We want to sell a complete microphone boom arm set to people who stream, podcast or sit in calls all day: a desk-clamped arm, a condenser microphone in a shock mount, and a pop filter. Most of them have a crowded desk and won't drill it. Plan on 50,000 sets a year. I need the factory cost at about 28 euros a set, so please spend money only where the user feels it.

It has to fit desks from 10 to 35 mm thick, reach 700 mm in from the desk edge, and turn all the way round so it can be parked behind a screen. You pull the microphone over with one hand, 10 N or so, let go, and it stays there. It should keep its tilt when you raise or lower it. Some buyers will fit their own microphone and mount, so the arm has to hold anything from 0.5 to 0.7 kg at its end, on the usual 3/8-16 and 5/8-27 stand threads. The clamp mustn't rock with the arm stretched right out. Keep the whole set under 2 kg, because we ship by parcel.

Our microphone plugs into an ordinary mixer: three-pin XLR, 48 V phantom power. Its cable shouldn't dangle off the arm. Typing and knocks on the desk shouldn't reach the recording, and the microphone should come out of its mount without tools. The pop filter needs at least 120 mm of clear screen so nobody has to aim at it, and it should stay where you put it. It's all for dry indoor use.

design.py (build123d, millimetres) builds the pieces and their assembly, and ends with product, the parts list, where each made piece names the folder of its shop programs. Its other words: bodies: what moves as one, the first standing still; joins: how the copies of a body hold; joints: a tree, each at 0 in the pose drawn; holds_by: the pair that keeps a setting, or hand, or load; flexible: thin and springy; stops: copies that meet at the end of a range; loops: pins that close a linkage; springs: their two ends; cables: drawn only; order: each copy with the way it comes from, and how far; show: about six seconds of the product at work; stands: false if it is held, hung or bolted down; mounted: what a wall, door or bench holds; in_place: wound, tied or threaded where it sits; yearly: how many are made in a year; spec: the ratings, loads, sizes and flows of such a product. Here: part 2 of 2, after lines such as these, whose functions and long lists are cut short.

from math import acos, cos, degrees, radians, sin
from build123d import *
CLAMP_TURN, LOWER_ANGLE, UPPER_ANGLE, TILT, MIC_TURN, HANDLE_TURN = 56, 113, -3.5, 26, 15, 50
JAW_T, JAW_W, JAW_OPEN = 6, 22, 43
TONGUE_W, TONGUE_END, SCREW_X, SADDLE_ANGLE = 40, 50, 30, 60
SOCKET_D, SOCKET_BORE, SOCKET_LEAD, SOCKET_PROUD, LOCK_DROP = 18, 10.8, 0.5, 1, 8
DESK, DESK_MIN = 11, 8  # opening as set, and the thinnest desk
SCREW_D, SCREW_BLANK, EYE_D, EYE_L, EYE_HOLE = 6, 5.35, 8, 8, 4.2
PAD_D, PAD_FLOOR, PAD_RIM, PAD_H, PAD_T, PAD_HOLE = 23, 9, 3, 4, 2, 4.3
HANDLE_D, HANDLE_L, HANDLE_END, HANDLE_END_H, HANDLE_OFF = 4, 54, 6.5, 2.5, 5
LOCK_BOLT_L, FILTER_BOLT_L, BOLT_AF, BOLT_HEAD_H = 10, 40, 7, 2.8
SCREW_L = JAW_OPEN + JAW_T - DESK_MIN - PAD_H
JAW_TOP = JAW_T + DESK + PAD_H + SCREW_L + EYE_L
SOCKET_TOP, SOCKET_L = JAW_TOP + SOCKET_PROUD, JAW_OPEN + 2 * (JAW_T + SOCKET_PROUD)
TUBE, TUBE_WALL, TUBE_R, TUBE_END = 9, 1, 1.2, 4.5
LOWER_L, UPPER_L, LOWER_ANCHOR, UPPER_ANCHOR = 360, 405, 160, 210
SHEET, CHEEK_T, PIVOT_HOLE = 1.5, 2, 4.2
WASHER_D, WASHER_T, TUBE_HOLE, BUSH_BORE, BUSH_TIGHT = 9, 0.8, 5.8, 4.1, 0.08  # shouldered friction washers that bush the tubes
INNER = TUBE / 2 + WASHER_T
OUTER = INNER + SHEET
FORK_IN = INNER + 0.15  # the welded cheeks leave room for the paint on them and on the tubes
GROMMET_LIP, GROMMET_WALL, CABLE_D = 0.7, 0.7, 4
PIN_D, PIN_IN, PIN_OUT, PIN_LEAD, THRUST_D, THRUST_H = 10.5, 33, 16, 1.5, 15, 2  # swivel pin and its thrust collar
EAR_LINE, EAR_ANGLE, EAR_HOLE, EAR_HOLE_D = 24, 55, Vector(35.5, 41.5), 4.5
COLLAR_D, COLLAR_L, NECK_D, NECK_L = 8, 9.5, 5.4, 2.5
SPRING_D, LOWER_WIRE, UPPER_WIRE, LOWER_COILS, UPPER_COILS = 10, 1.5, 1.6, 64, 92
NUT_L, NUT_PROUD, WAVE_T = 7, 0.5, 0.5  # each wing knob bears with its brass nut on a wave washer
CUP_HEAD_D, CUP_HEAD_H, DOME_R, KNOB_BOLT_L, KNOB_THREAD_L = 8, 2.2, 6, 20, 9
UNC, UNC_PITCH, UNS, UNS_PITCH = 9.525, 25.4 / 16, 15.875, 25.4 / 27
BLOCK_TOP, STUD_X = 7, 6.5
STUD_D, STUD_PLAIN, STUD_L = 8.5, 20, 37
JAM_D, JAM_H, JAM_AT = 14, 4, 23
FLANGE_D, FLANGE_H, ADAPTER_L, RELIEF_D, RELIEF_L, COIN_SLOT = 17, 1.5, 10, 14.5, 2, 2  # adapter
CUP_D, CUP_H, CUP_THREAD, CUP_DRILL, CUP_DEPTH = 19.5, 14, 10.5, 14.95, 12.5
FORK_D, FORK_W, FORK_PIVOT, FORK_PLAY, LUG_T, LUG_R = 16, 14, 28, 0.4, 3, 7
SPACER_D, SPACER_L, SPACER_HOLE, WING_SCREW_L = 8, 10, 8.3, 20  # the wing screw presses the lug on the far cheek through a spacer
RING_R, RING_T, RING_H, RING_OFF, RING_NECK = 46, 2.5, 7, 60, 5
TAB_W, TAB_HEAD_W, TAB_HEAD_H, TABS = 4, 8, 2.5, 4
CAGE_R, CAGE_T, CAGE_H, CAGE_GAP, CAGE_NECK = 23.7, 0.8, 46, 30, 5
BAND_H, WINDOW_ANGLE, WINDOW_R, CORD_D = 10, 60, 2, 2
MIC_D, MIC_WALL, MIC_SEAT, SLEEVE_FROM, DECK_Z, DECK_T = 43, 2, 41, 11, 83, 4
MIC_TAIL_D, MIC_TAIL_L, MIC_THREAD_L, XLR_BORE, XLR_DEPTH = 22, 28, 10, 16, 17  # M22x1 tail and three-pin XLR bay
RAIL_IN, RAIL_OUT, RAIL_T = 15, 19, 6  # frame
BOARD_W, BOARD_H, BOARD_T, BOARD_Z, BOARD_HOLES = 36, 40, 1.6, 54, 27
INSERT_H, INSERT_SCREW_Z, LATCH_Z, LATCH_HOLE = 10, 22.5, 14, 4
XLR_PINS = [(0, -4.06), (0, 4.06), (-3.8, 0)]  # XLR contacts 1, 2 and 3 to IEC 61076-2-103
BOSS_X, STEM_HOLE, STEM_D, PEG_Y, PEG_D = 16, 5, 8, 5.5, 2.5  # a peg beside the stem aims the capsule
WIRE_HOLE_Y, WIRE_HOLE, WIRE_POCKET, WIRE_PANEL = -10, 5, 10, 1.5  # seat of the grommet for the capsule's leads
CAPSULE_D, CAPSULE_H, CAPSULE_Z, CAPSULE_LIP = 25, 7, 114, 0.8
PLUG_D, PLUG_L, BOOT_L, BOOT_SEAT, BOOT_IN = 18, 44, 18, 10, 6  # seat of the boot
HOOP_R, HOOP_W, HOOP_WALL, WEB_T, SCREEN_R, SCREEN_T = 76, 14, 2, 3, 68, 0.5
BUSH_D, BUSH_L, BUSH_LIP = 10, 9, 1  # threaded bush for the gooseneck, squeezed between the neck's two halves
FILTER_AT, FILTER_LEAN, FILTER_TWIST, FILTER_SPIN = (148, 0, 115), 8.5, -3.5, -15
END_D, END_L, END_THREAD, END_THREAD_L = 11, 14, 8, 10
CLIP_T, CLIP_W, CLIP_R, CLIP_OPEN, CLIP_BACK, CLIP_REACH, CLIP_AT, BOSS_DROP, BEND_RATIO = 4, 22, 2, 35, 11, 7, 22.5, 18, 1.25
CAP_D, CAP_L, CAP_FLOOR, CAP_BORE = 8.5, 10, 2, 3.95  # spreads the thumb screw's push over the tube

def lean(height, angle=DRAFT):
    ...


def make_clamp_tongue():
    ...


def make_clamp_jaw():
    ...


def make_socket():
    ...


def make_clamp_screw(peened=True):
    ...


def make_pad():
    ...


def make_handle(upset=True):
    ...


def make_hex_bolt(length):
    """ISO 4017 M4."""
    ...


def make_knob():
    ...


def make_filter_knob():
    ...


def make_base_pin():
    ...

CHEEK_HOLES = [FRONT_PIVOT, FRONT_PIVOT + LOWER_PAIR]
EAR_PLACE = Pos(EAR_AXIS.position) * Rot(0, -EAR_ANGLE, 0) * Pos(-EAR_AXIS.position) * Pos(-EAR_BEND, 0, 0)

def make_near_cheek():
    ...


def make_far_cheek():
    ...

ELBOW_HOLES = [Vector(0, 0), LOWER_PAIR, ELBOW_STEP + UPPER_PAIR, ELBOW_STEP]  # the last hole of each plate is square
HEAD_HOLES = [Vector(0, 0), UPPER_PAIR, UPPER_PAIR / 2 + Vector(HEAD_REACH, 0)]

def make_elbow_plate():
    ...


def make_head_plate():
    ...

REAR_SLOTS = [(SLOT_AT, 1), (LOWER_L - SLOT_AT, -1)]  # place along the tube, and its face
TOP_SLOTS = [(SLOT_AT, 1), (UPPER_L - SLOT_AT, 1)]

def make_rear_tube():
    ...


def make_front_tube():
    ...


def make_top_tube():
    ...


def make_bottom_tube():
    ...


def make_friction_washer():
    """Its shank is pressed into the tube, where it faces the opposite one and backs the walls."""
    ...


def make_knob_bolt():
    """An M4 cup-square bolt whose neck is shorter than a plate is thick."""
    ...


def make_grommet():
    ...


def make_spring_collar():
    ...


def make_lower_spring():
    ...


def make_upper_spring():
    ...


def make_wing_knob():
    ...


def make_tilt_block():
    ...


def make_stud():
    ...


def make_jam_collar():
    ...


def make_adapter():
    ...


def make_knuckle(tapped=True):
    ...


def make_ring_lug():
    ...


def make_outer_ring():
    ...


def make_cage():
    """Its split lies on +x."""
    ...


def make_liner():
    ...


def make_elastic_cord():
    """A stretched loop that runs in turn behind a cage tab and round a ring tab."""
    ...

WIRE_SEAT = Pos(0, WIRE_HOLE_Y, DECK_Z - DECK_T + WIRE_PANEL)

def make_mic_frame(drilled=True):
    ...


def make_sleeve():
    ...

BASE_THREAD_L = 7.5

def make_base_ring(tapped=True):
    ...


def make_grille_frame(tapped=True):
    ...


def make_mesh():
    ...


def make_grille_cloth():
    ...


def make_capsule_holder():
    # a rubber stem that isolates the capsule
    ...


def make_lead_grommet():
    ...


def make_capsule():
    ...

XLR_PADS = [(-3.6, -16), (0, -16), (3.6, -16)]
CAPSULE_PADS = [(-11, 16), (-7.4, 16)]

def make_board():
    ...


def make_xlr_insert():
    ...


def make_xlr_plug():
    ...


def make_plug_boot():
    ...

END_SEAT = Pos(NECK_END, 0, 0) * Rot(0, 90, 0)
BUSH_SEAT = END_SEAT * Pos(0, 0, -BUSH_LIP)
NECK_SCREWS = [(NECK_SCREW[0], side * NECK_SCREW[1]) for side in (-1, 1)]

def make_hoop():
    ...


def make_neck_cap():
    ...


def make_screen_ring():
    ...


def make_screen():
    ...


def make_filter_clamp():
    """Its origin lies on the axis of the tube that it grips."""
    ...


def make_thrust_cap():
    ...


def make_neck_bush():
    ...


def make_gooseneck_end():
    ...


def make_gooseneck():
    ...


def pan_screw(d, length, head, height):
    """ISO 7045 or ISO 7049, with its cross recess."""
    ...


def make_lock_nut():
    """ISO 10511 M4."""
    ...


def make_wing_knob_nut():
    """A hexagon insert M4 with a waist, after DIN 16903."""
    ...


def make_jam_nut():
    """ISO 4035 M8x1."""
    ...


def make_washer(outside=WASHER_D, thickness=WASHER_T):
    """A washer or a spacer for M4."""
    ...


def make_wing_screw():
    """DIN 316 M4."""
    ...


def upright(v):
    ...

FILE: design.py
def toward(angle, length):
    return Vector(cos(radians(angle)), 0, sin(radians(angle))) * length


def near(at, y):
    """On the side toward -y, with z pointing outward."""
    return Pos(at) * Pos(0, -y, 0) * Rot(90, 0, 0)


def far(at, y):
    return Pos(at) * Pos(0, y, 0) * Rot(-90, 0, 0)

def hooked(start, end):
    """A spring's place and length, from the middles of its two hooks."""
    way = (end - start).normalized()
    return Plane(start - way * HOOK, Vector(0, 1, 0).cross(way), way).location, (end - start).length + 2 * HOOK


CLAMP = Pos(0, 0, JAW_TOP) * Rot(0, 0, CLAMP_TURN)
SCREW = CLAMP * Pos(SCREW_X, 0, -JAW_T - DESK - PAD_H)
HANDLE = SCREW * Pos(0, 0, -SCREW_L - EYE_L / 2) * Rot(0, 0, HANDLE_TURN) * Rot(0, 90, 0)
SOCKET, BASE = CLAMP * Pos(0, 0, SOCKET_PROUD), Vector(0, 0, SOCKET_TOP + THRUST_H)
LOCK = SOCKET * Pos(-PIN_D / 2 - LOCK_BOLT_L, 0, -LOCK_DROP) * Rot(0, -90, 0)
BASE_FRONT, BASE_REAR = (BASE + upright(p) for p in CHEEK_HOLES)
ELBOW_FRONT, ELBOW_REAR, ELBOW_TOP, ELBOW_BOTTOM = (BASE_FRONT + toward(LOWER_ANGLE, LOWER_L) + upright(p) for p in ELBOW_HOLES)
HEAD_BOTTOM, HEAD_TOP_PIVOT, HEAD_TILT = (ELBOW_BOTTOM + toward(UPPER_ANGLE, UPPER_L) + upright(p) for p in HEAD_HOLES)
REAR, FRONT = (Pos(p) * Rot(0, -LOWER_ANGLE, 0) for p in (BASE_REAR, BASE_FRONT))
TOP, BOTTOM = (Pos(p) * Rot(0, -UPPER_ANGLE, 0) for p in (ELBOW_TOP, ELBOW_BOTTOM))
LOWER_POST, UPPER_POST = BASE_FRONT + toward(LOWER_ANGLE, LOWER_ANCHOR), ELBOW_BOTTOM + toward(UPPER_ANGLE, UPPER_ANCHOR)
PIVOTS = [BASE_REAR, BASE_FRONT, ELBOW_REAR, ELBOW_FRONT, HEAD_BOTTOM, HEAD_TOP_PIVOT, ELBOW_BOTTOM, ELBOW_TOP]
WINGS = [ELBOW_BOTTOM, HEAD_TILT]
POSTS = [(LOWER_POST, TUBE / 2), (UPPER_POST, TUBE / 2), (ELBOW_TOP, OUTER)]
HOOK, HOOK_Y = NECK_D / 2 + UPPER_WIRE / 2, COLLAR_L - NECK_L / 2
EAR = (near(BASE, FORK_IN) * EAR_PLACE * Pos(EAR_HOLE.X, EAR_HOLE.Y, CHEEK_T / 2)).position
LOWER_HOOKS = [(Vector(EAR.X, -s * EAR.Y, EAR.Z) + toward(LOWER_ANGLE, HOOK), LOWER_POST + Vector(0, s * (TUBE / 2 + HOOK_Y), 0)) for s in (-1, 1)]
UPPER_HOOKS = [(ELBOW_TOP + Vector(0, s * (OUTER + HOOK_Y), 0), UPPER_POST + Vector(0, s * (TUBE / 2 + HOOK_Y), 0)) for s in (-1, 1)]
LOWER_SPRING_L, UPPER_SPRING_L = hooked(*LOWER_HOOKS[0])[1], hooked(*UPPER_HOOKS[0])[1]
TILTED = Pos(HEAD_TILT) * Rot(0, -TILT, 0)
STUD = TILTED * Pos(STUD_X, 0, BLOCK_TOP)
KNUCKLE = STUD * Pos(0, 0, JAM_AT + JAM_H + FLANGE_H)
FORK = KNUCKLE * Pos(0, 0, FORK_PIVOT)
SPACER = FORK * Rot(90, 0, 0) * Pos(0, 0, LUG_T / 2)
WING_SCREW = SPACER * Pos(0, 0, SPACER_L + WASHER_T)
RING = FORK * Pos(RING_OFF, 0, 0)
CAGE = RING * Rot(0, 0, -180 / TABS)
MIC = RING * Pos(0, 0, -MIC_SEAT) * Rot(0, 0, MIC_TURN)
BOARD = MIC * Pos(RAIL_T / 2, 0, BOARD_Z) * Plane.YZ.location
CAPSULE = MIC * Pos(0, 0, CAPSULE_Z) * Plane.YZ.location
FILTER = TILTED * Pos(FILTER_AT) * Rot(0, 90 - FILTER_LEAN, 0) * Rot(FILTER_TWIST, 0, FILTER_SPIN)
GOOSE_HEAD = FILTER * END_SEAT
CLIP = BOTTOM * Pos(UPPER_L - CLIP_AT, 0, 0)
CLIP_BOLT = CLIP * Pos(0, 0, -TUBE / 2 - CAP_FLOOR - FILTER_BOLT_L) * Rot(180, 0, 0)
GOOSE_ROOT = CLIP * Pos(0, -CLIP_BACK - CLIP_T, -BOSS_DROP) * Rot(90, 0, 0)
SLOTS = [frame * Pos(x, 0, face * TUBE / 2) * Rot(90 - 90 * face, 0, 0) for frame, slots in ((REAR, REAR_SLOTS), (TOP, TOP_SLOTS)) for x, face in slots]

if __name__ == "__main__":
    washer, lock_nut, collar = make_friction_washer(), make_lock_nut(), make_spring_collar()
    elbow_plate, head_plate, grommet, mesh = make_elbow_plate(), make_head_plate(), make_grommet(), make_mesh()
    base_screw, pivot_screw, anchor_screw = (pan_screw(4, length, 8, 3.1) for length in (22, 20, 35))
    small_screw, long_screw = pan_screw(2.5, 6, 5, 2.1), pan_screw(2.5, 8, 5, 2.1)
    assembly = Compound(children=[
        CLAMP * Pos(0, 0, -JAW_T) * make_clamp_tongue(),  # Clamp tongue-1
        CLAMP * Pos(0, 0, -2 * JAW_T - JAW_OPEN) * make_clamp_jaw(),  # Clamp jaw-1
        SOCKET * make_socket(),  # Socket-1
        SCREW * Rot(0, 0, HANDLE_TURN) * make_clamp_screw(),  # Clamp screw-1
        SCREW * make_pad(),  # Pad-1
        HANDLE * Pos(0, 0, -HANDLE_OFF) * make_handle(),  # Handle-1
        LOCK * make_hex_bolt(LOCK_BOLT_L),  # Lock bolt-1
        LOCK * make_knob(),  # Knob-1
        Pos(BASE) * make_base_pin(),  # Base pin-1
        near(BASE, FORK_IN) * make_near_cheek(),  # Near cheek-1
        near(BASE, -FORK_IN) * make_far_cheek(),  # Far cheek-1
        REAR * make_rear_tube(),  # Rear tube-1
        FRONT * make_front_tube(),  # Front tube-1
        TOP * make_top_tube(),  # Top tube-1
        BOTTOM * make_bottom_tube(),  # Bottom tube-1
        *[at * grommet for at in SLOTS],  # Grommet
        *[near(ELBOW_FRONT, y) * elbow_plate for y in (INNER, -OUTER)],  # Elbow plate
        *[near(HEAD_BOTTOM, y) * head_plate for y in (INNER, -OUTER)],  # Head plate
        *[side(at, TUBE / 2) * washer for at in PIVOTS for side in (near, far)],  # Friction washer
        *[near(at, FORK_IN + CHEEK_T) * base_screw for at in PIVOTS[:2]],  # Base screw
        *[near(at, OUTER) * pivot_screw for at in PIVOTS[2:6]],  # Pivot screw
        *[near(at, OUTER) * make_knob_bolt() for at in WINGS],  # Knob bolt
        *[far(at, FORK_IN + CHEEK_T) * lock_nut for at in PIVOTS[:2]],  # Lock nut
        *[far(at, OUTER) * lock_nut for at in PIVOTS[2:6]],  # Lock nut
        *[far(at, OUTER) * make_washer(WASHER_D, WAVE_T) for at in WINGS],  # Wave washer
        *[far(at, OUTER + WAVE_T + NUT_PROUD) * Rot(0, 0, 15) * make_wing_knob() for at in WINGS],  # Wing knob
        *[far(at, OUTER + WAVE_T) * Rot(0, 0, 15) * make_wing_knob_nut() for at in WINGS],  # Wing knob nut
        *[side(at, y) * collar for at, y in POSTS for side in (near, far)],  # Spring collar
        *[near(at, y + COLLAR_L) * anchor_screw for at, y in POSTS[:2]],  # Anchor screw
        near(ELBOW_TOP, OUTER + COLLAR_L) * pan_screw(4, 40, 8, 3.1),  # Elbow anchor screw-1
        *[far(at, y + COLLAR_L) * lock_nut for at, y in POSTS],  # Lock nut
        *[hooked(*ends)[0] * make_lower_spring() for ends in LOWER_HOOKS],  # Lower spring
        *[hooked(*ends)[0] * make_upper_spring() for ends in UPPER_HOOKS],  # Upper spring
        TILTED * Rot(90, 0, 0) * make_tilt_block(),  # Tilt block-1
        STUD * make_stud(),  # Stud-1
        STUD * Pos(0, 0, JAM_AT) * make_jam_collar(),  # Jam collar-1
        STUD * Pos(0, 0, JAM_AT + JAM_H) * make_adapter(),  # Adapter-1
        KNUCKLE * make_knuckle(),  # Knuckle-1
        SPACER * make_washer(SPACER_D, SPACER_L),  # Spacer-1
        SPACER * Pos(0, 0, SPACER_L) * make_washer(),  # Wing screw washer-1
        WING_SCREW * make_wing_screw(),  # Wing screw-1
        FORK * Rot(90, 0, 0) * Pos(0, 0, -LUG_T / 2) * make_ring_lug(),  # Ring lug-1
        RING * Rot(0, 0, 180) * make_outer_ring(),  # Outer ring-1
        CAGE * make_cage(),  # Cage-1
        *[CAGE * Pos(0, 0, s * (CAGE_H - BAND_H) / 2) * make_liner() for s in (-1, 1)],  # Liner
        *[RING * Rot(flip, 0, 0) * make_elastic_cord() for flip in (0, 180)],  # Elastic cord
        MIC * make_mic_frame(),  # Mic frame-1
        MIC * make_sleeve(),  # Sleeve-1
        MIC * make_base_ring(),  # Base ring-1
        MIC * make_grille_frame(),  # Grille frame-1
        *[MIC * Rot(0, 0, turn) * mesh for turn in (0, 180)],  # Mesh
        *[MIC * Rot(0, 0, turn) * make_grille_cloth() for turn in (0, 180)],  # Grille cloth
        *[MIC * Pos(x, 0, DECK_Z - DECK_T + lean(BOSS_X, 0.7)) * Rot(180, 0, 0) * long_screw for x in (-BOSS_X, BOSS_X)],  # Grille screw
        MIC * WIRE_SEAT * make_lead_grommet(),  # Lead grommet-1
        MIC * make_capsule_holder(),  # Capsule holder-1
        CAPSULE * make_capsule(),  # Capsule-1
        BOARD * make_board(),  # Board-1
        *[BOARD * Pos(s * BOARD_HOLES / 2, 0, BOARD_T) * small_screw for s in (-1, 1)],  # Small screw

        MIC * Pos(0, 0, XLR_DEPTH) * make_xlr_insert(),  # XLR insert-1
        MIC * Pos(MIC_TAIL_D / 2, 0, INSERT_SCREW_Z) * Rot(0, 90, 0) * long_screw,  # Insert screw-1
        MIC * make_xlr_plug(),  # XLR plug-1
        MIC * make_plug_boot(),  # Plug boot-1
        FILTER * make_hoop(),  # Hoop-1
        FILTER * make_neck_cap(),  # Neck cap-1
        *[FILTER * Pos(x, y, HOOP_W / 2 - 3) * pan_screw(2.2, 9.5, 4.2, 1.8) for x, y in NECK_SCREWS],  # Neck screw
        *[FILTER * Rot(flip, 0, 0) * make_screen() for flip in (0, 180)],  # Screen
        *[FILTER * Rot(flip, 0, 0) * make_screen_ring() for flip in (0, 180)],  # Screen ring

        FILTER * BUSH_SEAT * make_neck_bush(),  # Neck bush-1
        GOOSE_HEAD * make_gooseneck_end(),  # Gooseneck ferrule-1
        CLIP * make_gooseneck(),  # Gooseneck-1
        GOOSE_ROOT * make_gooseneck_end(),  # Gooseneck boss-1
        GOOSE_ROOT * Pos(0, 0, -CLIP_T) * Rot(180, 0, 0) * make_jam_nut(),  # Jam nut-1
        CLIP * make_filter_clamp(),  # Filter clamp-1
        CLIP_BOLT * make_hex_bolt(FILTER_BOLT_L),  # Filter bolt-1
        CLIP_BOLT * make_filter_knob(),  # Filter knob-1
        CLIP * Pos(0, 0, -TUBE / 2) * make_thrust_cap(),  # Thrust cap-1
    ])


def at(place, *point):
    return tuple((place * Pos(*point or (0, 0, 0))).position)


def way(place, *axis):
    return tuple(Vector(at(place, *axis or (0, 0, 1))) - Vector(at(place)))


def made(name, material, finish, **more):
    return {name: {"folder": name.lower().replace(" ", "_"), "material": material, "finish": finish, **more}}


def thread(male, d, pitch, start, end):
    return {"male": male, "d": d, "pitch": pitch, "from": start, "to": end}


def copies(name, *numbers):
    return [f"{name}-{n}" for n in numbers]


def one(*names):
    return [f"{name}-1" for name in names]


def put(names, source, travel):
    return {"put": [names] if isinstance(names, str) else names, "from": tuple(source), "travel": travel}


def screw_of(n):
    return f"Base screw-{n}" if n < 3 else f"Pivot screw-{n - 2}"


def pivot_parts(*numbers):
    return [c for n in numbers for c in (screw_of(n), f"Lock nut-{n}")]


def tube_washers(name):
    return [f"Friction washer-{2 * n - side}" for n in TUBE_PIVOTS[name] for side in (1, 0)]


def tube_parts(name):
    return [f"{name} tube-1", *tube_washers(name)]


def bushed(name, source, travel):
    """The washers are pressed into a tube before it goes between its plates."""
    washers = tube_washers(name)
    return [{"group": name, "steps": [{"put": [f"{name} tube-1"]}, put(washers[::2], NEAR, 6), put(washers[1::2], FAR, 6)]}, put(f"@{name}", source, travel)]


def hinge(name, on, moves, place, **more):
    return {"name": name, "type": "hinge", "on": on, "moves": moves, "at": tuple(place), "axis": NEAR, **more}


def hand_screw(name, on, place, travel, comes_out=True):
    return {"name": name, "type": "screw", "on": on, "moves": name, "at": at(place), "axis": way(place), "pitch": M4_PITCH,
            "range": [0, round(360 * travel / M4_PITCH)], "comes_out": comes_out}


def bolted(*numbers):
    return [put([screw_of(n) for n in numbers], NEAR, 25), put(copies("Lock nut", *numbers), FAR, 10)]


def anchored(n, screw):
    return [put(f"Spring collar-{2 * n - 1}", NEAR, 12), put(f"Spring collar-{2 * n}", FAR, 12), put(screw, NEAR, 45), put(f"Lock nut-{6 + n}", FAR, 10)]


def winged(n):
    return [put(f"Knob bolt-{n}", NEAR, 25), put(f"Wave washer-{n}", FAR, 10),
            {"group": f"wing {n}", "steps": [{"put": [f"Wing knob nut-{n}"]}, put(f"Wing knob-{n}", FAR, 10)]}, put(f"@wing {n}", FAR, 10)]


def lined(n):
    return [{"group": f"mesh {n}", "steps": [{"put": [f"Mesh-{n}"]}, put(f"Grille cloth-{n}", way(MIC, 2 * n - 3, 0, 0), 25)]}, put(f"@mesh {n}", AXIS, 60)]


def through_slot(body, frame, x, face, inward):
    """Three points that lead the cable aslant through a grommet, toward the tube's far end."""
    slant = way(frame, 0.87, 0, -0.5 * face * inward)
    points = [[body, at(frame, x, 0, face * (TUBE / 2 - 0.3)), slant], [body, at(frame, x + 14 * inward, 0, 0), way(frame, 1, 0, 0)]]
    return points[::inward]


def lead(colour, start, out, pad, arrive):
    return {"d": 1, "finish": f"{colour} plastic", "through": [["mount", start, out], ["mount", at(BOARD, *pad, 0), arrive]]}


NEAR, FAR, UP, DOWN = (0, -1, 0), (0, 1, 0), (0, 0, 1), (0, 0, -1)
AHEAD, ALONG, AXIS, BACK = way(BOTTOM, 1, 0, 0), way(FRONT, 1, 0, 0), way(STUD), way(STUD, 0, 0, -1)
STEEL, BLACK, PLASTIC, BRIGHT = "steel DC01", "#262626 paint", "#262626 plastic", "zinc steel"
M4_PITCH, LOWER_STOP, UPPER_STOP, CAP_TRAVEL = 0.7, 6.8, 68.7, CLIP_OPEN - TUBE - CAP_L
KNOB_TRAVEL, NECK_PLAY = KNOB_BOLT_L - 2 * OUTER - WAVE_T + 0.3, 4.6  # a square neck meets its hole's sides after so many degrees
TUBE_PIVOTS = {"Rear": (1, 3), "Front": (2, 4), "Bottom": (5, 7), "Top": (6, 8)}
COLD_FORMING = "structural steel S355"  # bought as the cold-forming grade S355MC
GOOSENECK = {"bought": "gooseneck 8 mm x 400 with M8x1 ends, holds 0.3 N m, bent to shape"}
GOOSENECK_END = {**GOOSENECK, "material": "brass", "grams": 8.7, "threads": [thread(True, END_THREAD, 1, (0, 0, 0), (0, 0, -END_THREAD_L))]}
PLUG = {"bought": "XLR 3-pin female cable plug, latching, with 2.5 m screened cable and a loose male XLR plug for its other end"}

product = {
    "name": "Microphone boom arm set",
    "yearly": 50000,
    "pieces": {
        **made("Clamp tongue", COLD_FORMING, BLACK),
        **made("Clamp jaw", COLD_FORMING, BLACK, threads=[thread(False, SCREW_D, 1, (SCREW_X, 0, 0), (SCREW_X, 0, JAW_T))]),
        **made("Socket", "mild steel S235", BLACK),
        **made("Clamp screw", "cold-heading steel C10C", BRIGHT, set=True, threads=[thread(True, SCREW_D, 1, (0, 0, 0), (0, 0, 1 - SCREW_L))]),
        **made("Pad", "mild steel S235", BRIGHT),
        **made("Handle", "bolt steel 23MnB4", BRIGHT, set=True),
        **made("Knob", "ABS", PLASTIC), **made("Filter knob", "ABS", PLASTIC),
        **made("Base pin", "cold-heading steel C10C", BLACK),
        **made("Near cheek", "mild steel S235", BLACK), **made("Far cheek", "mild steel S235", BLACK),
        **made("Rear tube", "mild steel S235", BLACK), **made("Front tube", "mild steel S235", BLACK),
        **made("Top tube", "mild steel S235", BLACK), **made("Bottom tube", "mild steel S235", BLACK),
        **made("Friction washer", "PA6-GF30", PLASTIC), **made("Grommet", "TPE", "black rubber"),
        **made("Elbow plate", STEEL, BLACK), **made("Head plate", STEEL, BLACK),
        **made("Wing knob", "PA6", PLASTIC),
        **made("Knob bolt", "cold-heading steel C10C", BRIGHT, threads=[thread(True, 4, M4_PITCH, (0, 0, -KNOB_BOLT_L), (0, 0, KNOB_THREAD_L - KNOB_BOLT_L))]),
        **made("Spring collar", "cold-heading steel C10C", BRIGHT),
        **made("Lower spring", "spring steel", "blackened steel"), **made("Upper spring", "spring steel", "blackened steel"),
        **made("Tilt block", "zinc", "chrome"),
        **made("Stud", "cold-heading steel C10C", "nickel", threads=[thread(True, UNC, UNC_PITCH, (0, 0, STUD_L), (0, 0, STUD_PLAIN))]),
        **made("Jam collar", "brass C360", "brass", threads=[thread(False, UNC, UNC_PITCH, (0, 0, 0), (0, 0, JAM_H))]),
        **made("Adapter", "brass C360", "brass", threads=[thread(False, UNC, UNC_PITCH, (0, 0, 0), (0, 0, ADAPTER_L)),
                                                          thread(True, UNS, UNS_PITCH, (0, 0, ADAPTER_L), (0, 0, FLANGE_H + RELIEF_L))]),
        **made("Knuckle", "zinc", BLACK, threads=[thread(False, UNS, UNS_PITCH, (0, 0, 0), (0, 0, CUP_THREAD))]),
        **made("Ring lug", STEEL, BLACK), **made("Outer ring", "mild steel S235", BLACK),
        **made("Cage", "spring steel", BLACK, flexible=True),
        **made("Liner", "foam", "black foam"),
        **made("Mic frame", "zinc", "zinc", threads=[thread(True, MIC_TAIL_D, 1, (0, 0, 0), (0, 0, MIC_THREAD_L))]),
        **made("Sleeve", "mild steel S235", "#1a1a1a paint"),
        **made("Base ring", "zinc", "#3c3a38 paint", threads=[thread(False, MIC_TAIL_D, 1, (0, 0, 0), (0, 0, BASE_THREAD_L))]),
        **made("Grille frame", "zinc", "nickel"),
        **made("Mesh", "brass C260", "nickel"), **made("Grille cloth", "fabric", "#bdb3ab fabric"),
        **made("Capsule holder", "rubber NR", "black rubber"),
        **made("Board", "FR4", "green"),
        **made("Hoop", "ABS", "#3a3a3a plastic"), **made("Neck cap", "ABS", "#3a3a3a plastic"), **made("Screen ring", "ABS", "#3a3a3a plastic"),
        **made("Screen", "fabric", "#2e2e2e fabric"),
        **made("Filter clamp", COLD_FORMING, BLACK),
        "Lock bolt": {"bought": f"ISO4017 M4x{LOCK_BOLT_L}"},
        "Filter bolt": {"bought": f"ISO4017 M4x{FILTER_BOLT_L}", "finish": "blackened steel"},
        "Wave washer": {"bought": "DIN137 M4"},
        "Base screw": {"bought": "ISO7045 M4x22"},
        "Pivot screw": {"bought": "ISO7045 M4x20"},
        "Anchor screw": {"bought": "ISO7045 M4x35"},
        "Elbow anchor screw": {"bought": "ISO7045 M4x40"},
        "Lock nut": {"bought": "ISO10511 M4"},
        "Wing knob nut": {"bought": "brass mould-in insert M4 x 7, hexagon, DIN 16903", "material": "brass", "finish": "brass", "grams": 1.5,
                          "threads": [thread(False, 4, M4_PITCH, (0, 0, 0), (0, 0, NUT_L))]},
        "Wing screw": {"bought": "wing screw M4 x 20, DIN 316", "material": "steel", "finish": "blackened steel", "grams": 4.3,
                       "threads": [thread(True, 4, M4_PITCH, (0, 0, -WING_SCREW_L), (0, 0, 0))]},
        "Wing screw washer": {"bought": "ISO7089 M4", "finish": "blackened steel"},
        "Spacer": {"bought": "aluminium round spacer M4 x 10, plain, outside 8", "material": "aluminium", "finish": BLACK, "grams": 1},
        "Jam nut": {"bought": "ISO4035 M8x1", "finish": "blackened steel"},
        "Thrust cap": {"bought": "push-on thrust cap for M4, 8.5 x 10, nylon", "material": "PA6", "finish": "black plastic", "grams": 0.5},
        "Neck bush": {"bought": "knurled brass bush M8x1, 10 x 9", "material": "brass", "finish": "brass", "grams": 2.5,
                      "threads": [thread(False, END_THREAD, 1, (0, 0, 0), (0, 0, -BUSH_L))]},
        "Lead grommet": {"bought": "rubber grommet for a 5 mm hole, 5 x 3, 1.5 mm panel", "material": "rubber", "finish": "black rubber", "grams": 0.2, "flexible": True},
        "Insert screw": {"bought": "ISO7045 M2.5x8"},
        "Grille screw": {"bought": "ISO7045 M2.5x8"},
        "Small screw": {"bought": "ISO7045 M2.5x6"},
        "Neck screw": {"bought": "TAPPING 2.2x9.5", "finish": "blackened steel"},
        "Elastic cord": {"bought": "braided elastic cord loop 2 mm x 260, stretched to fit", "material": "rubber", "finish": "black rubber"},
        "Capsule": {"bought": "cardioid electret capsule 25 x 7 with FET, -37 dB into 2.2 kilohms, 2 to 10 V, 0.5 mA", "material": "aluminium", "finish": "aluminium", "grams": 6},
        "XLR insert": {"bought": "XLR 3-pin male insert with solder cups", "material": "PA6", "finish": "black plastic", "grams": 5,
                       "threads": [thread(False, 2.5, 0.45, (XLR_BORE / 2, 0, INSERT_SCREW_Z - XLR_DEPTH), (1, 0, INSERT_SCREW_Z - XLR_DEPTH))]},
        "XLR plug": {**PLUG, "material": "zinc", "finish": "nickel", "grams": 35},
        "Plug boot": {**PLUG, "material": "rubber", "finish": "black rubber", "grams": 2},
        "Gooseneck boss": {**GOOSENECK_END, "finish": BLACK},
        "Gooseneck": {**GOOSENECK, "material": "steel", "finish": "blackened steel", "grams": 89},
        "Gooseneck ferrule": {**GOOSENECK_END, "finish": "nickel"},
    },
    "bodies": {
        "clamp": one("Socket", "Clamp tongue", "Clamp jaw"),
        "clamp screw": one("Clamp screw"), "pad": one("Pad"), "handle": one("Handle"),
        "lock": one("Lock bolt", "Knob"),
        "base": one("Base pin", "Near cheek", "Far cheek") + pivot_parts(1, 2),
        "rear tube": tube_parts("Rear") + copies("Grommet", 1, 2),
        "front tube": tube_parts("Front") + copies("Lower spring", 1, 2) + copies("Spring collar", 1, 2) + ["Anchor screw-1", "Lock nut-7"],
        "elbow": copies("Elbow plate", 1, 2) + pivot_parts(3, 4) + copies("Spring collar", 5, 6) + one("Elbow anchor screw", "Wave washer") + ["Lock nut-9"],
        "elbow screw": ["Knob bolt-1"], "elbow knob": one("Wing knob", "Wing knob nut"),
        "top tube": tube_parts("Top") + copies("Grommet", 3, 4),
        "bottom tube": tube_parts("Bottom") + one("Filter clamp", "Gooseneck boss", "Jam nut") + copies("Upper spring", 1, 2) + copies("Spring collar", 3, 4)
        + ["Anchor screw-2", "Lock nut-8"],
        "filter screw": one("Filter bolt", "Filter knob", "Thrust cap"),
        "head": copies("Head plate", 1, 2) + pivot_parts(5, 6) + ["Wave washer-2"],
        "tilt screw": ["Knob bolt-2"], "tilt knob": ["Wing knob-2", "Wing knob nut-2"],
        "stud": one("Tilt block", "Stud", "Jam collar", "Adapter", "Knuckle", "Spacer", "Wing screw washer"),
        "wing screw": one("Wing screw"),
        "mount": one("Ring lug", "Outer ring", "Cage", "Mic frame", "Sleeve", "Base ring", "Grille frame", "Lead grommet", "Capsule holder",
                     "Capsule", "Board", "XLR insert", "Insert screw", "XLR plug", "Plug boot")
        + [c for name in ("Elastic cord", "Liner", "Mesh", "Grille cloth", "Grille screw", "Small screw") for c in copies(name, 1, 2)],
        "filter": one("Gooseneck", "Gooseneck ferrule", "Neck bush", "Hoop", "Neck cap") + [c for name in ("Neck screw", "Screen", "Screen ring") for c in copies(name, 1, 2)],
    },
    "joins": [
        ["Clamp tongue-1", "Socket-1", "weld"], ["Clamp jaw-1", "Socket-1", "weld"],  # MAG, a fillet in each inside corner and beside the saddles
        ["Near cheek-1", "Base pin-1", "weld"], ["Far cheek-1", "Base pin-1", "weld"],  # MAG
        ["Ring lug-1", "Outer ring-1", "weld"],  # TIG, over the ring's seam
        ["Knob-1", "Lock bolt-1", "overmould"], ["Filter knob-1", "Filter bolt-1", "overmould"],
        *[[washer, f"{name} tube-1", "press"] for name in TUBE_PIVOTS for washer in tube_washers(name)],
        *[[f"Grommet-{n}", "Rear tube-1" if n < 3 else "Top tube-1", "snap"] for n in (1, 2, 3, 4)],
        *[[f"Wing knob nut-{n}", f"Wing knob-{n}", "overmould"] for n in (1, 2)],
        ["Tilt block-1", "Stud-1", "overmould"],
        ["Thrust cap-1", "Filter bolt-1", "press"],  # ribs in its bore snap into the thread; they are not drawn
        *[[f"Liner-{n}", "Cage-1", "glue"] for n in (1, 2)],
        *[[f"Liner-{n}", "Sleeve-1", "clamp"] for n in (1, 2)],  # by the cage's own spring
        *[[cord, hook, "tie"] for cord in copies("Elastic cord", 1, 2) for hook in one("Outer ring", "Cage")],  # stretched over the tabs, not knotted
        *[[f"Mesh-{n}", "Grille frame-1", "glue"] for n in (1, 2)],  # conductive epoxy, so that the mesh screens the capsule
        *[[f"Grille cloth-{n}", f"Mesh-{n}", "glue"] for n in (1, 2)],
        ["Lead grommet-1", "Mic frame-1", "snap"], ["Capsule holder-1", "Mic frame-1", "snap"], ["Capsule-1", "Capsule holder-1", "snap"],
        ["XLR plug-1", "Mic frame-1", "snap"], ["Plug boot-1", "XLR plug-1", "press"],
        ["Neck bush-1", "Hoop-1", "clamp"], ["Neck bush-1", "Neck cap-1", "clamp"],
        *[[f"Screen-{n}", "Hoop-1", "glue"] for n in (1, 2)],
        *[[f"Screen ring-{n}", "Hoop-1", "snap"] for n in (1, 2)],
    ],
    "joints": [
        {"name": "clamp", "type": "screw", "on": "clamp", "moves": "clamp screw", "at": at(SCREW), "axis": UP, "pitch": 1,
         "range": [-360 * (JAW_OPEN - PAD_H - DESK), 360 * (DESK - DESK_MIN)]},
        {"name": "pad", "type": "hinge", "on": "clamp screw", "moves": "pad", "at": at(SCREW), "axis": UP},
        {"name": "handle", "type": "slide", "on": "clamp screw", "moves": "handle", "at": at(HANDLE), "axis": way(HANDLE),
         "range": [HANDLE_OFF + EYE_D / 2 - HANDLE_L / 2, HANDLE_OFF - EYE_D / 2 + HANDLE_L / 2], "holds_by": "hand"},
        hand_screw("lock", "clamp", LOCK, 4.5),
        hinge("swivel", "clamp", "base", BASE, axis=UP, after={"lock": 180}, holds_by=["Lock bolt-1", "Base pin-1"]),
        hinge("lower", "base", "front tube", BASE_FRONT, range=[-115, LOWER_STOP], holds_by=["Elbow plate-1", "Friction washer-7"]),
        hinge("rear pivot", "base", "rear tube", BASE_REAR),
        hinge("elbow pivot", "front tube", "elbow", ELBOW_FRONT),
        hinge("elbow screw", "elbow", "elbow screw", ELBOW_BOTTOM, range=[-NECK_PLAY, NECK_PLAY]),
        hand_screw("elbow knob", "elbow screw", far(ELBOW_BOTTOM, OUTER), KNOB_TRAVEL),
        hinge("upper", "elbow", "bottom tube", ELBOW_BOTTOM, range=[-58, UPPER_STOP], after={"elbow knob": 90, "gooseneck": -75},
              holds_by=["Elbow plate-2", "Friction washer-14"]),
        hinge("top pivot", "elbow", "top tube", ELBOW_TOP),
        hinge("head pivot", "bottom tube", "head", HEAD_BOTTOM),
        hinge("tilt screw", "head", "tilt screw", HEAD_TILT, range=[-NECK_PLAY, NECK_PLAY]),
        hand_screw("tilt knob", "tilt screw", far(HEAD_TILT, OUTER), KNOB_TRAVEL),
        hinge("tilt", "head", "stud", HEAD_TILT, range=[-120, 15], after={"tilt knob": 90, "gooseneck": -180}, holds_by=["Head plate-2", "Tilt block-1"]),
        hand_screw("wing screw", "stud", WING_SCREW, 6.5),
        hinge("knuckle", "stud", "mount", at(FORK), range=[-15, 107], after={"wing screw": 90, "gooseneck": -75}, holds_by=["Spacer-1", "Ring lug-1"]),
        hand_screw("filter screw", "bottom tube", CLIP_BOLT, CAP_TRAVEL, comes_out=False),
        # the gooseneck bends every way along its length
        hinge("gooseneck", "bottom tube", "filter", at(GOOSE_ROOT), range=[-180, 5], holds_by=["Gooseneck boss-1", "Gooseneck-1"]),
    ],
    "loops": [{"between": ["rear tube", "elbow"], "at": tuple(ELBOW_REAR), "axis": NEAR},
              {"between": ["top tube", "head"], "at": tuple(HEAD_TOP_PIVOT), "axis": NEAR}],
    "stops": [{"joint": "lower", "at": LOWER_STOP, "between": ["Front tube-1", "Rear tube-1"]},
              {"joint": "upper", "at": UPPER_STOP, "between": ["Filter clamp-1", "Top tube-1"]},
              *[{"joint": joint, "at": side * NECK_PLAY, "between": [f"Knob bolt-{n}", f"{name} plate-1"]}
                for n, joint, name in ((1, "elbow screw", "Elbow"), (2, "tilt screw", "Head")) for side in (-1, 1)],
              {"joint": "filter screw", "at": round(360 * CAP_TRAVEL / M4_PITCH), "between": ["Thrust cap-1", "Filter clamp-1"]}],
    "springs": [{"copy": f"{name} spring-{n + 1}", "from": [start, at(hooked(*ends)[0])], "to": [end, at(hooked(*ends)[0], 0, 0, hooked(*ends)[1])]}
                for name, start, end, hooks in (("Lower", "base", "front tube", LOWER_HOOKS), ("Upper", "elbow", "bottom tube", UPPER_HOOKS))
                for n, ends in enumerate(hooks)],

    "cables": [
        # threaded through the tubes from the head, before the male plug is soldered on; the run from the desk clamp to the mixer is left off
        {"d": CABLE_D, "finish": "black rubber", "through": [
            ["clamp", (-49, -25, SOCKET_TOP), (0.85, 0.45, 0.25)],
            *through_slot("rear tube", REAR, *REAR_SLOTS[0], 1), *through_slot("rear tube", REAR, *REAR_SLOTS[1], -1),
            ["elbow", tuple(ELBOW_TOP + Vector(-4, 0, 8.5)), (1, 0, 0.15)],
            *through_slot("top tube", TOP, *TOP_SLOTS[0], 1), *through_slot("top tube", TOP, *TOP_SLOTS[1], -1),
            ["head", tuple(HEAD_BOTTOM + Vector(26, -10, 44)), (1, -0.25, -0.05)],
            ["head", tuple(HEAD_BOTTOM + Vector(63, -14, 34)), (1, 0, -0.65)],
            ["mount", at(MIC, -20, -6, -PLUG_L - BOOT_L), way(MIC, 0.25, 0.15, -1)],
            ["mount", at(MIC, -7, 0, -PLUG_L - BOOT_L - 29), way(MIC, 1, 0.1, -0.2)],
            ["mount", at(MIC, 0, 0, -PLUG_L - BOOT_L), AXIS]]},
        *[lead(colour, at(MIC, *pin, XLR_DEPTH + INSERT_H + 4), AXIS, pad, way(BOARD))
          for colour, pin, pad in zip(("black", "red", "white"), XLR_PINS, XLR_PADS)],
        *[{"d": 1, "finish": f"{colour} plastic", "through": [
            ["mount", at(CAPSULE, -2.5 + 5 * n, 0, -CAPSULE_H / 2 - 0.4), way(CAPSULE, 0, -0.5, -1)],
            ["mount", at(MIC, 0, WIRE_HOLE_Y - 0.7 + 1.4 * n, DECK_Z + 2), BACK], ["mount", at(MIC, 0, WIRE_HOLE_Y - 0.7 + 1.4 * n, DECK_Z - DECK_T - 2), BACK],
            ["mount", at(BOARD, *CAPSULE_PADS[n], 0), way(BOARD)]]} for n, colour in enumerate(("black", "red"))],
    ],
    "order": [
        {"put": ["Socket-1"]}, put(one("Clamp tongue", "Clamp jaw"), way(CLAMP, 1, 0, 0), 20),
        put("Clamp screw-1", DOWN, 35), put("Pad-1", UP, 8), put("Handle-1", way(HANDLE, 0, 0, -1), 50),
        {"group": "lock", "steps": [{"put": ["Lock bolt-1"]}, put("Knob-1", way(LOCK), 10)]}, put("@lock", way(LOCK), 10),
        {"group": "base", "steps": [{"put": ["Base pin-1"]}, put("Near cheek-1", NEAR, 10), put("Far cheek-1", FAR, 10)]}, put("@base", UP, 45),
        *bushed("Rear", ALONG, 30), *bushed("Front", ALONG, 60), *bolted(1, 2),
        *[put(f"Grommet-{n}", way(SLOTS[n - 1]), 4) for n in (1, 2)], *anchored(1, "Anchor screw-1"),
        put("Elbow plate-1", NEAR, 10), put("Elbow plate-2", FAR, 10), *bolted(3, 4),
        *bushed("Bottom", AHEAD, 20), *winged(1), *anchored(2, "Anchor screw-2"),

        *bushed("Top", AHEAD, 20), *anchored(3, "Elbow anchor screw-1"),
        *[put(f"Grommet-{n}", way(SLOTS[n - 1]), 4) for n in (3, 4)],
        put("Head plate-1", NEAR, 10), put("Head plate-2", FAR, 10), *bolted(5, 6),
        {"group": "stud", "steps": [{"put": ["Stud-1"]}, put("Tilt block-1", BACK, 15)]}, put("@stud", AHEAD, 25), *winged(2),
        # the springs are stretched and hooked on, not slid on
        put(one("Lower spring", "Upper spring"), NEAR, 15), put(["Lower spring-2", "Upper spring-2"], FAR, 15),
        put("Jam collar-1", AXIS, 20), put("Adapter-1", AXIS, 15), put("Knuckle-1", AXIS, 15),
        {"group": "mount", "steps": [
            {"put": ["Outer ring-1"]}, put("Ring lug-1", way(RING, -1, 0, 0), 10),
            {"group": "cage", "steps": [{"put": ["Cage-1"]}, put("Liner-1", BACK, 25), put("Liner-2", AXIS, 25)]}, put("@cage", AXIS, 50),
            *[{"put": [cord], "in_place": "wound"} for cord in copies("Elastic cord", 1, 2)]]},
        put("@mount", way(RING, 1, 0, 0), 20), put("Spacer-1", NEAR, 10), put("Wing screw washer-1", NEAR, 5), put("Wing screw-1", NEAR, 25),
        {"group": "microphone", "steps": [
            {"put": ["Mic frame-1"]}, put("XLR insert-1", BACK, 35), put("Insert screw-1", way(BOARD), 10),
            put("Board-1", way(BOARD), 20), put(copies("Small screw", 1, 2), way(BOARD), 10),
            put("Lead grommet-1", AXIS, 8), put("Capsule holder-1", AXIS, 10), put("Capsule-1", way(BOARD), 10),
            {"group": "grille", "steps": [{"put": ["Grille frame-1"]}, *lined(1), *lined(2)]}, put("@grille", AXIS, 50),
            put(copies("Grille screw", 1, 2), BACK, 10), put("Sleeve-1", BACK, 85), put("Base ring-1", BACK, 15)]},
        put("@microphone", AXIS, 70), put(one("XLR plug", "Plug boot"), BACK, 20),
        {"group": "filter", "steps": [
            {"put": ["Filter clamp-1"]}, put(one("Gooseneck boss", "Gooseneck", "Gooseneck ferrule"), NEAR, 12), put("Jam nut-1", FAR, 20),
            {"group": "filter knob", "steps": [{"put": ["Filter bolt-1"]}, put("Filter knob-1", way(CLIP_BOLT), 10)]}, put("@filter knob", way(CLIP_BOLT), 40),
            {"put": ["Thrust cap-1"], "path": [way(CLIP, 0, 0, CAP_L - CAP_FLOOR + 0.5), (0, 20, 0)]},
            put("Neck bush-1", way(FILTER, -1, 0, 0), 12), put("Hoop-1", way(FILTER, 0, 0, -1), 15),
            put("Neck cap-1", way(FILTER), 10), put(copies("Neck screw", 1, 2), way(FILTER), 12),
            *[put(f"{name}-{n}", way(FILTER, 0, 0, 3 - 2 * n), 10) for n in (1, 2) for name in ("Screen", "Screen ring")]]},
        put("@filter", NEAR, 130),
    ],
    "show": [{"move": {"lock": 180, "elbow knob": 90}, "seconds": 0.5},
             {"move": {"lower": -40, "upper": 25, "gooseneck": -27}, "seconds": 1.5},
             {"move": {"lower": -60, "upper": -20, "gooseneck": 5}, "seconds": 1.5},
             {"move": {"swivel": -45}, "seconds": 1},
             {"move": {"lower": 0, "upper": 0, "gooseneck": 0, "swivel": 0}, "seconds": 1.5},
             {"move": {"lock": 0, "elbow knob": 0}, "seconds": 0.5}],
    # 48 V is the mixer's phantom power, which reaches the plug through 6.8 kilohms in each leg
    "spec": {"grams": 1700, "volts": 48, "mates": [["Stud-1", "3/8-16"], ["Adapter-1", "5/8-27"]],
             "loads": [{"joint": "clamp", "newton_metres": 1.5}]},
    "stands": False,
    "mounted": ["Clamp tongue-1"],
}
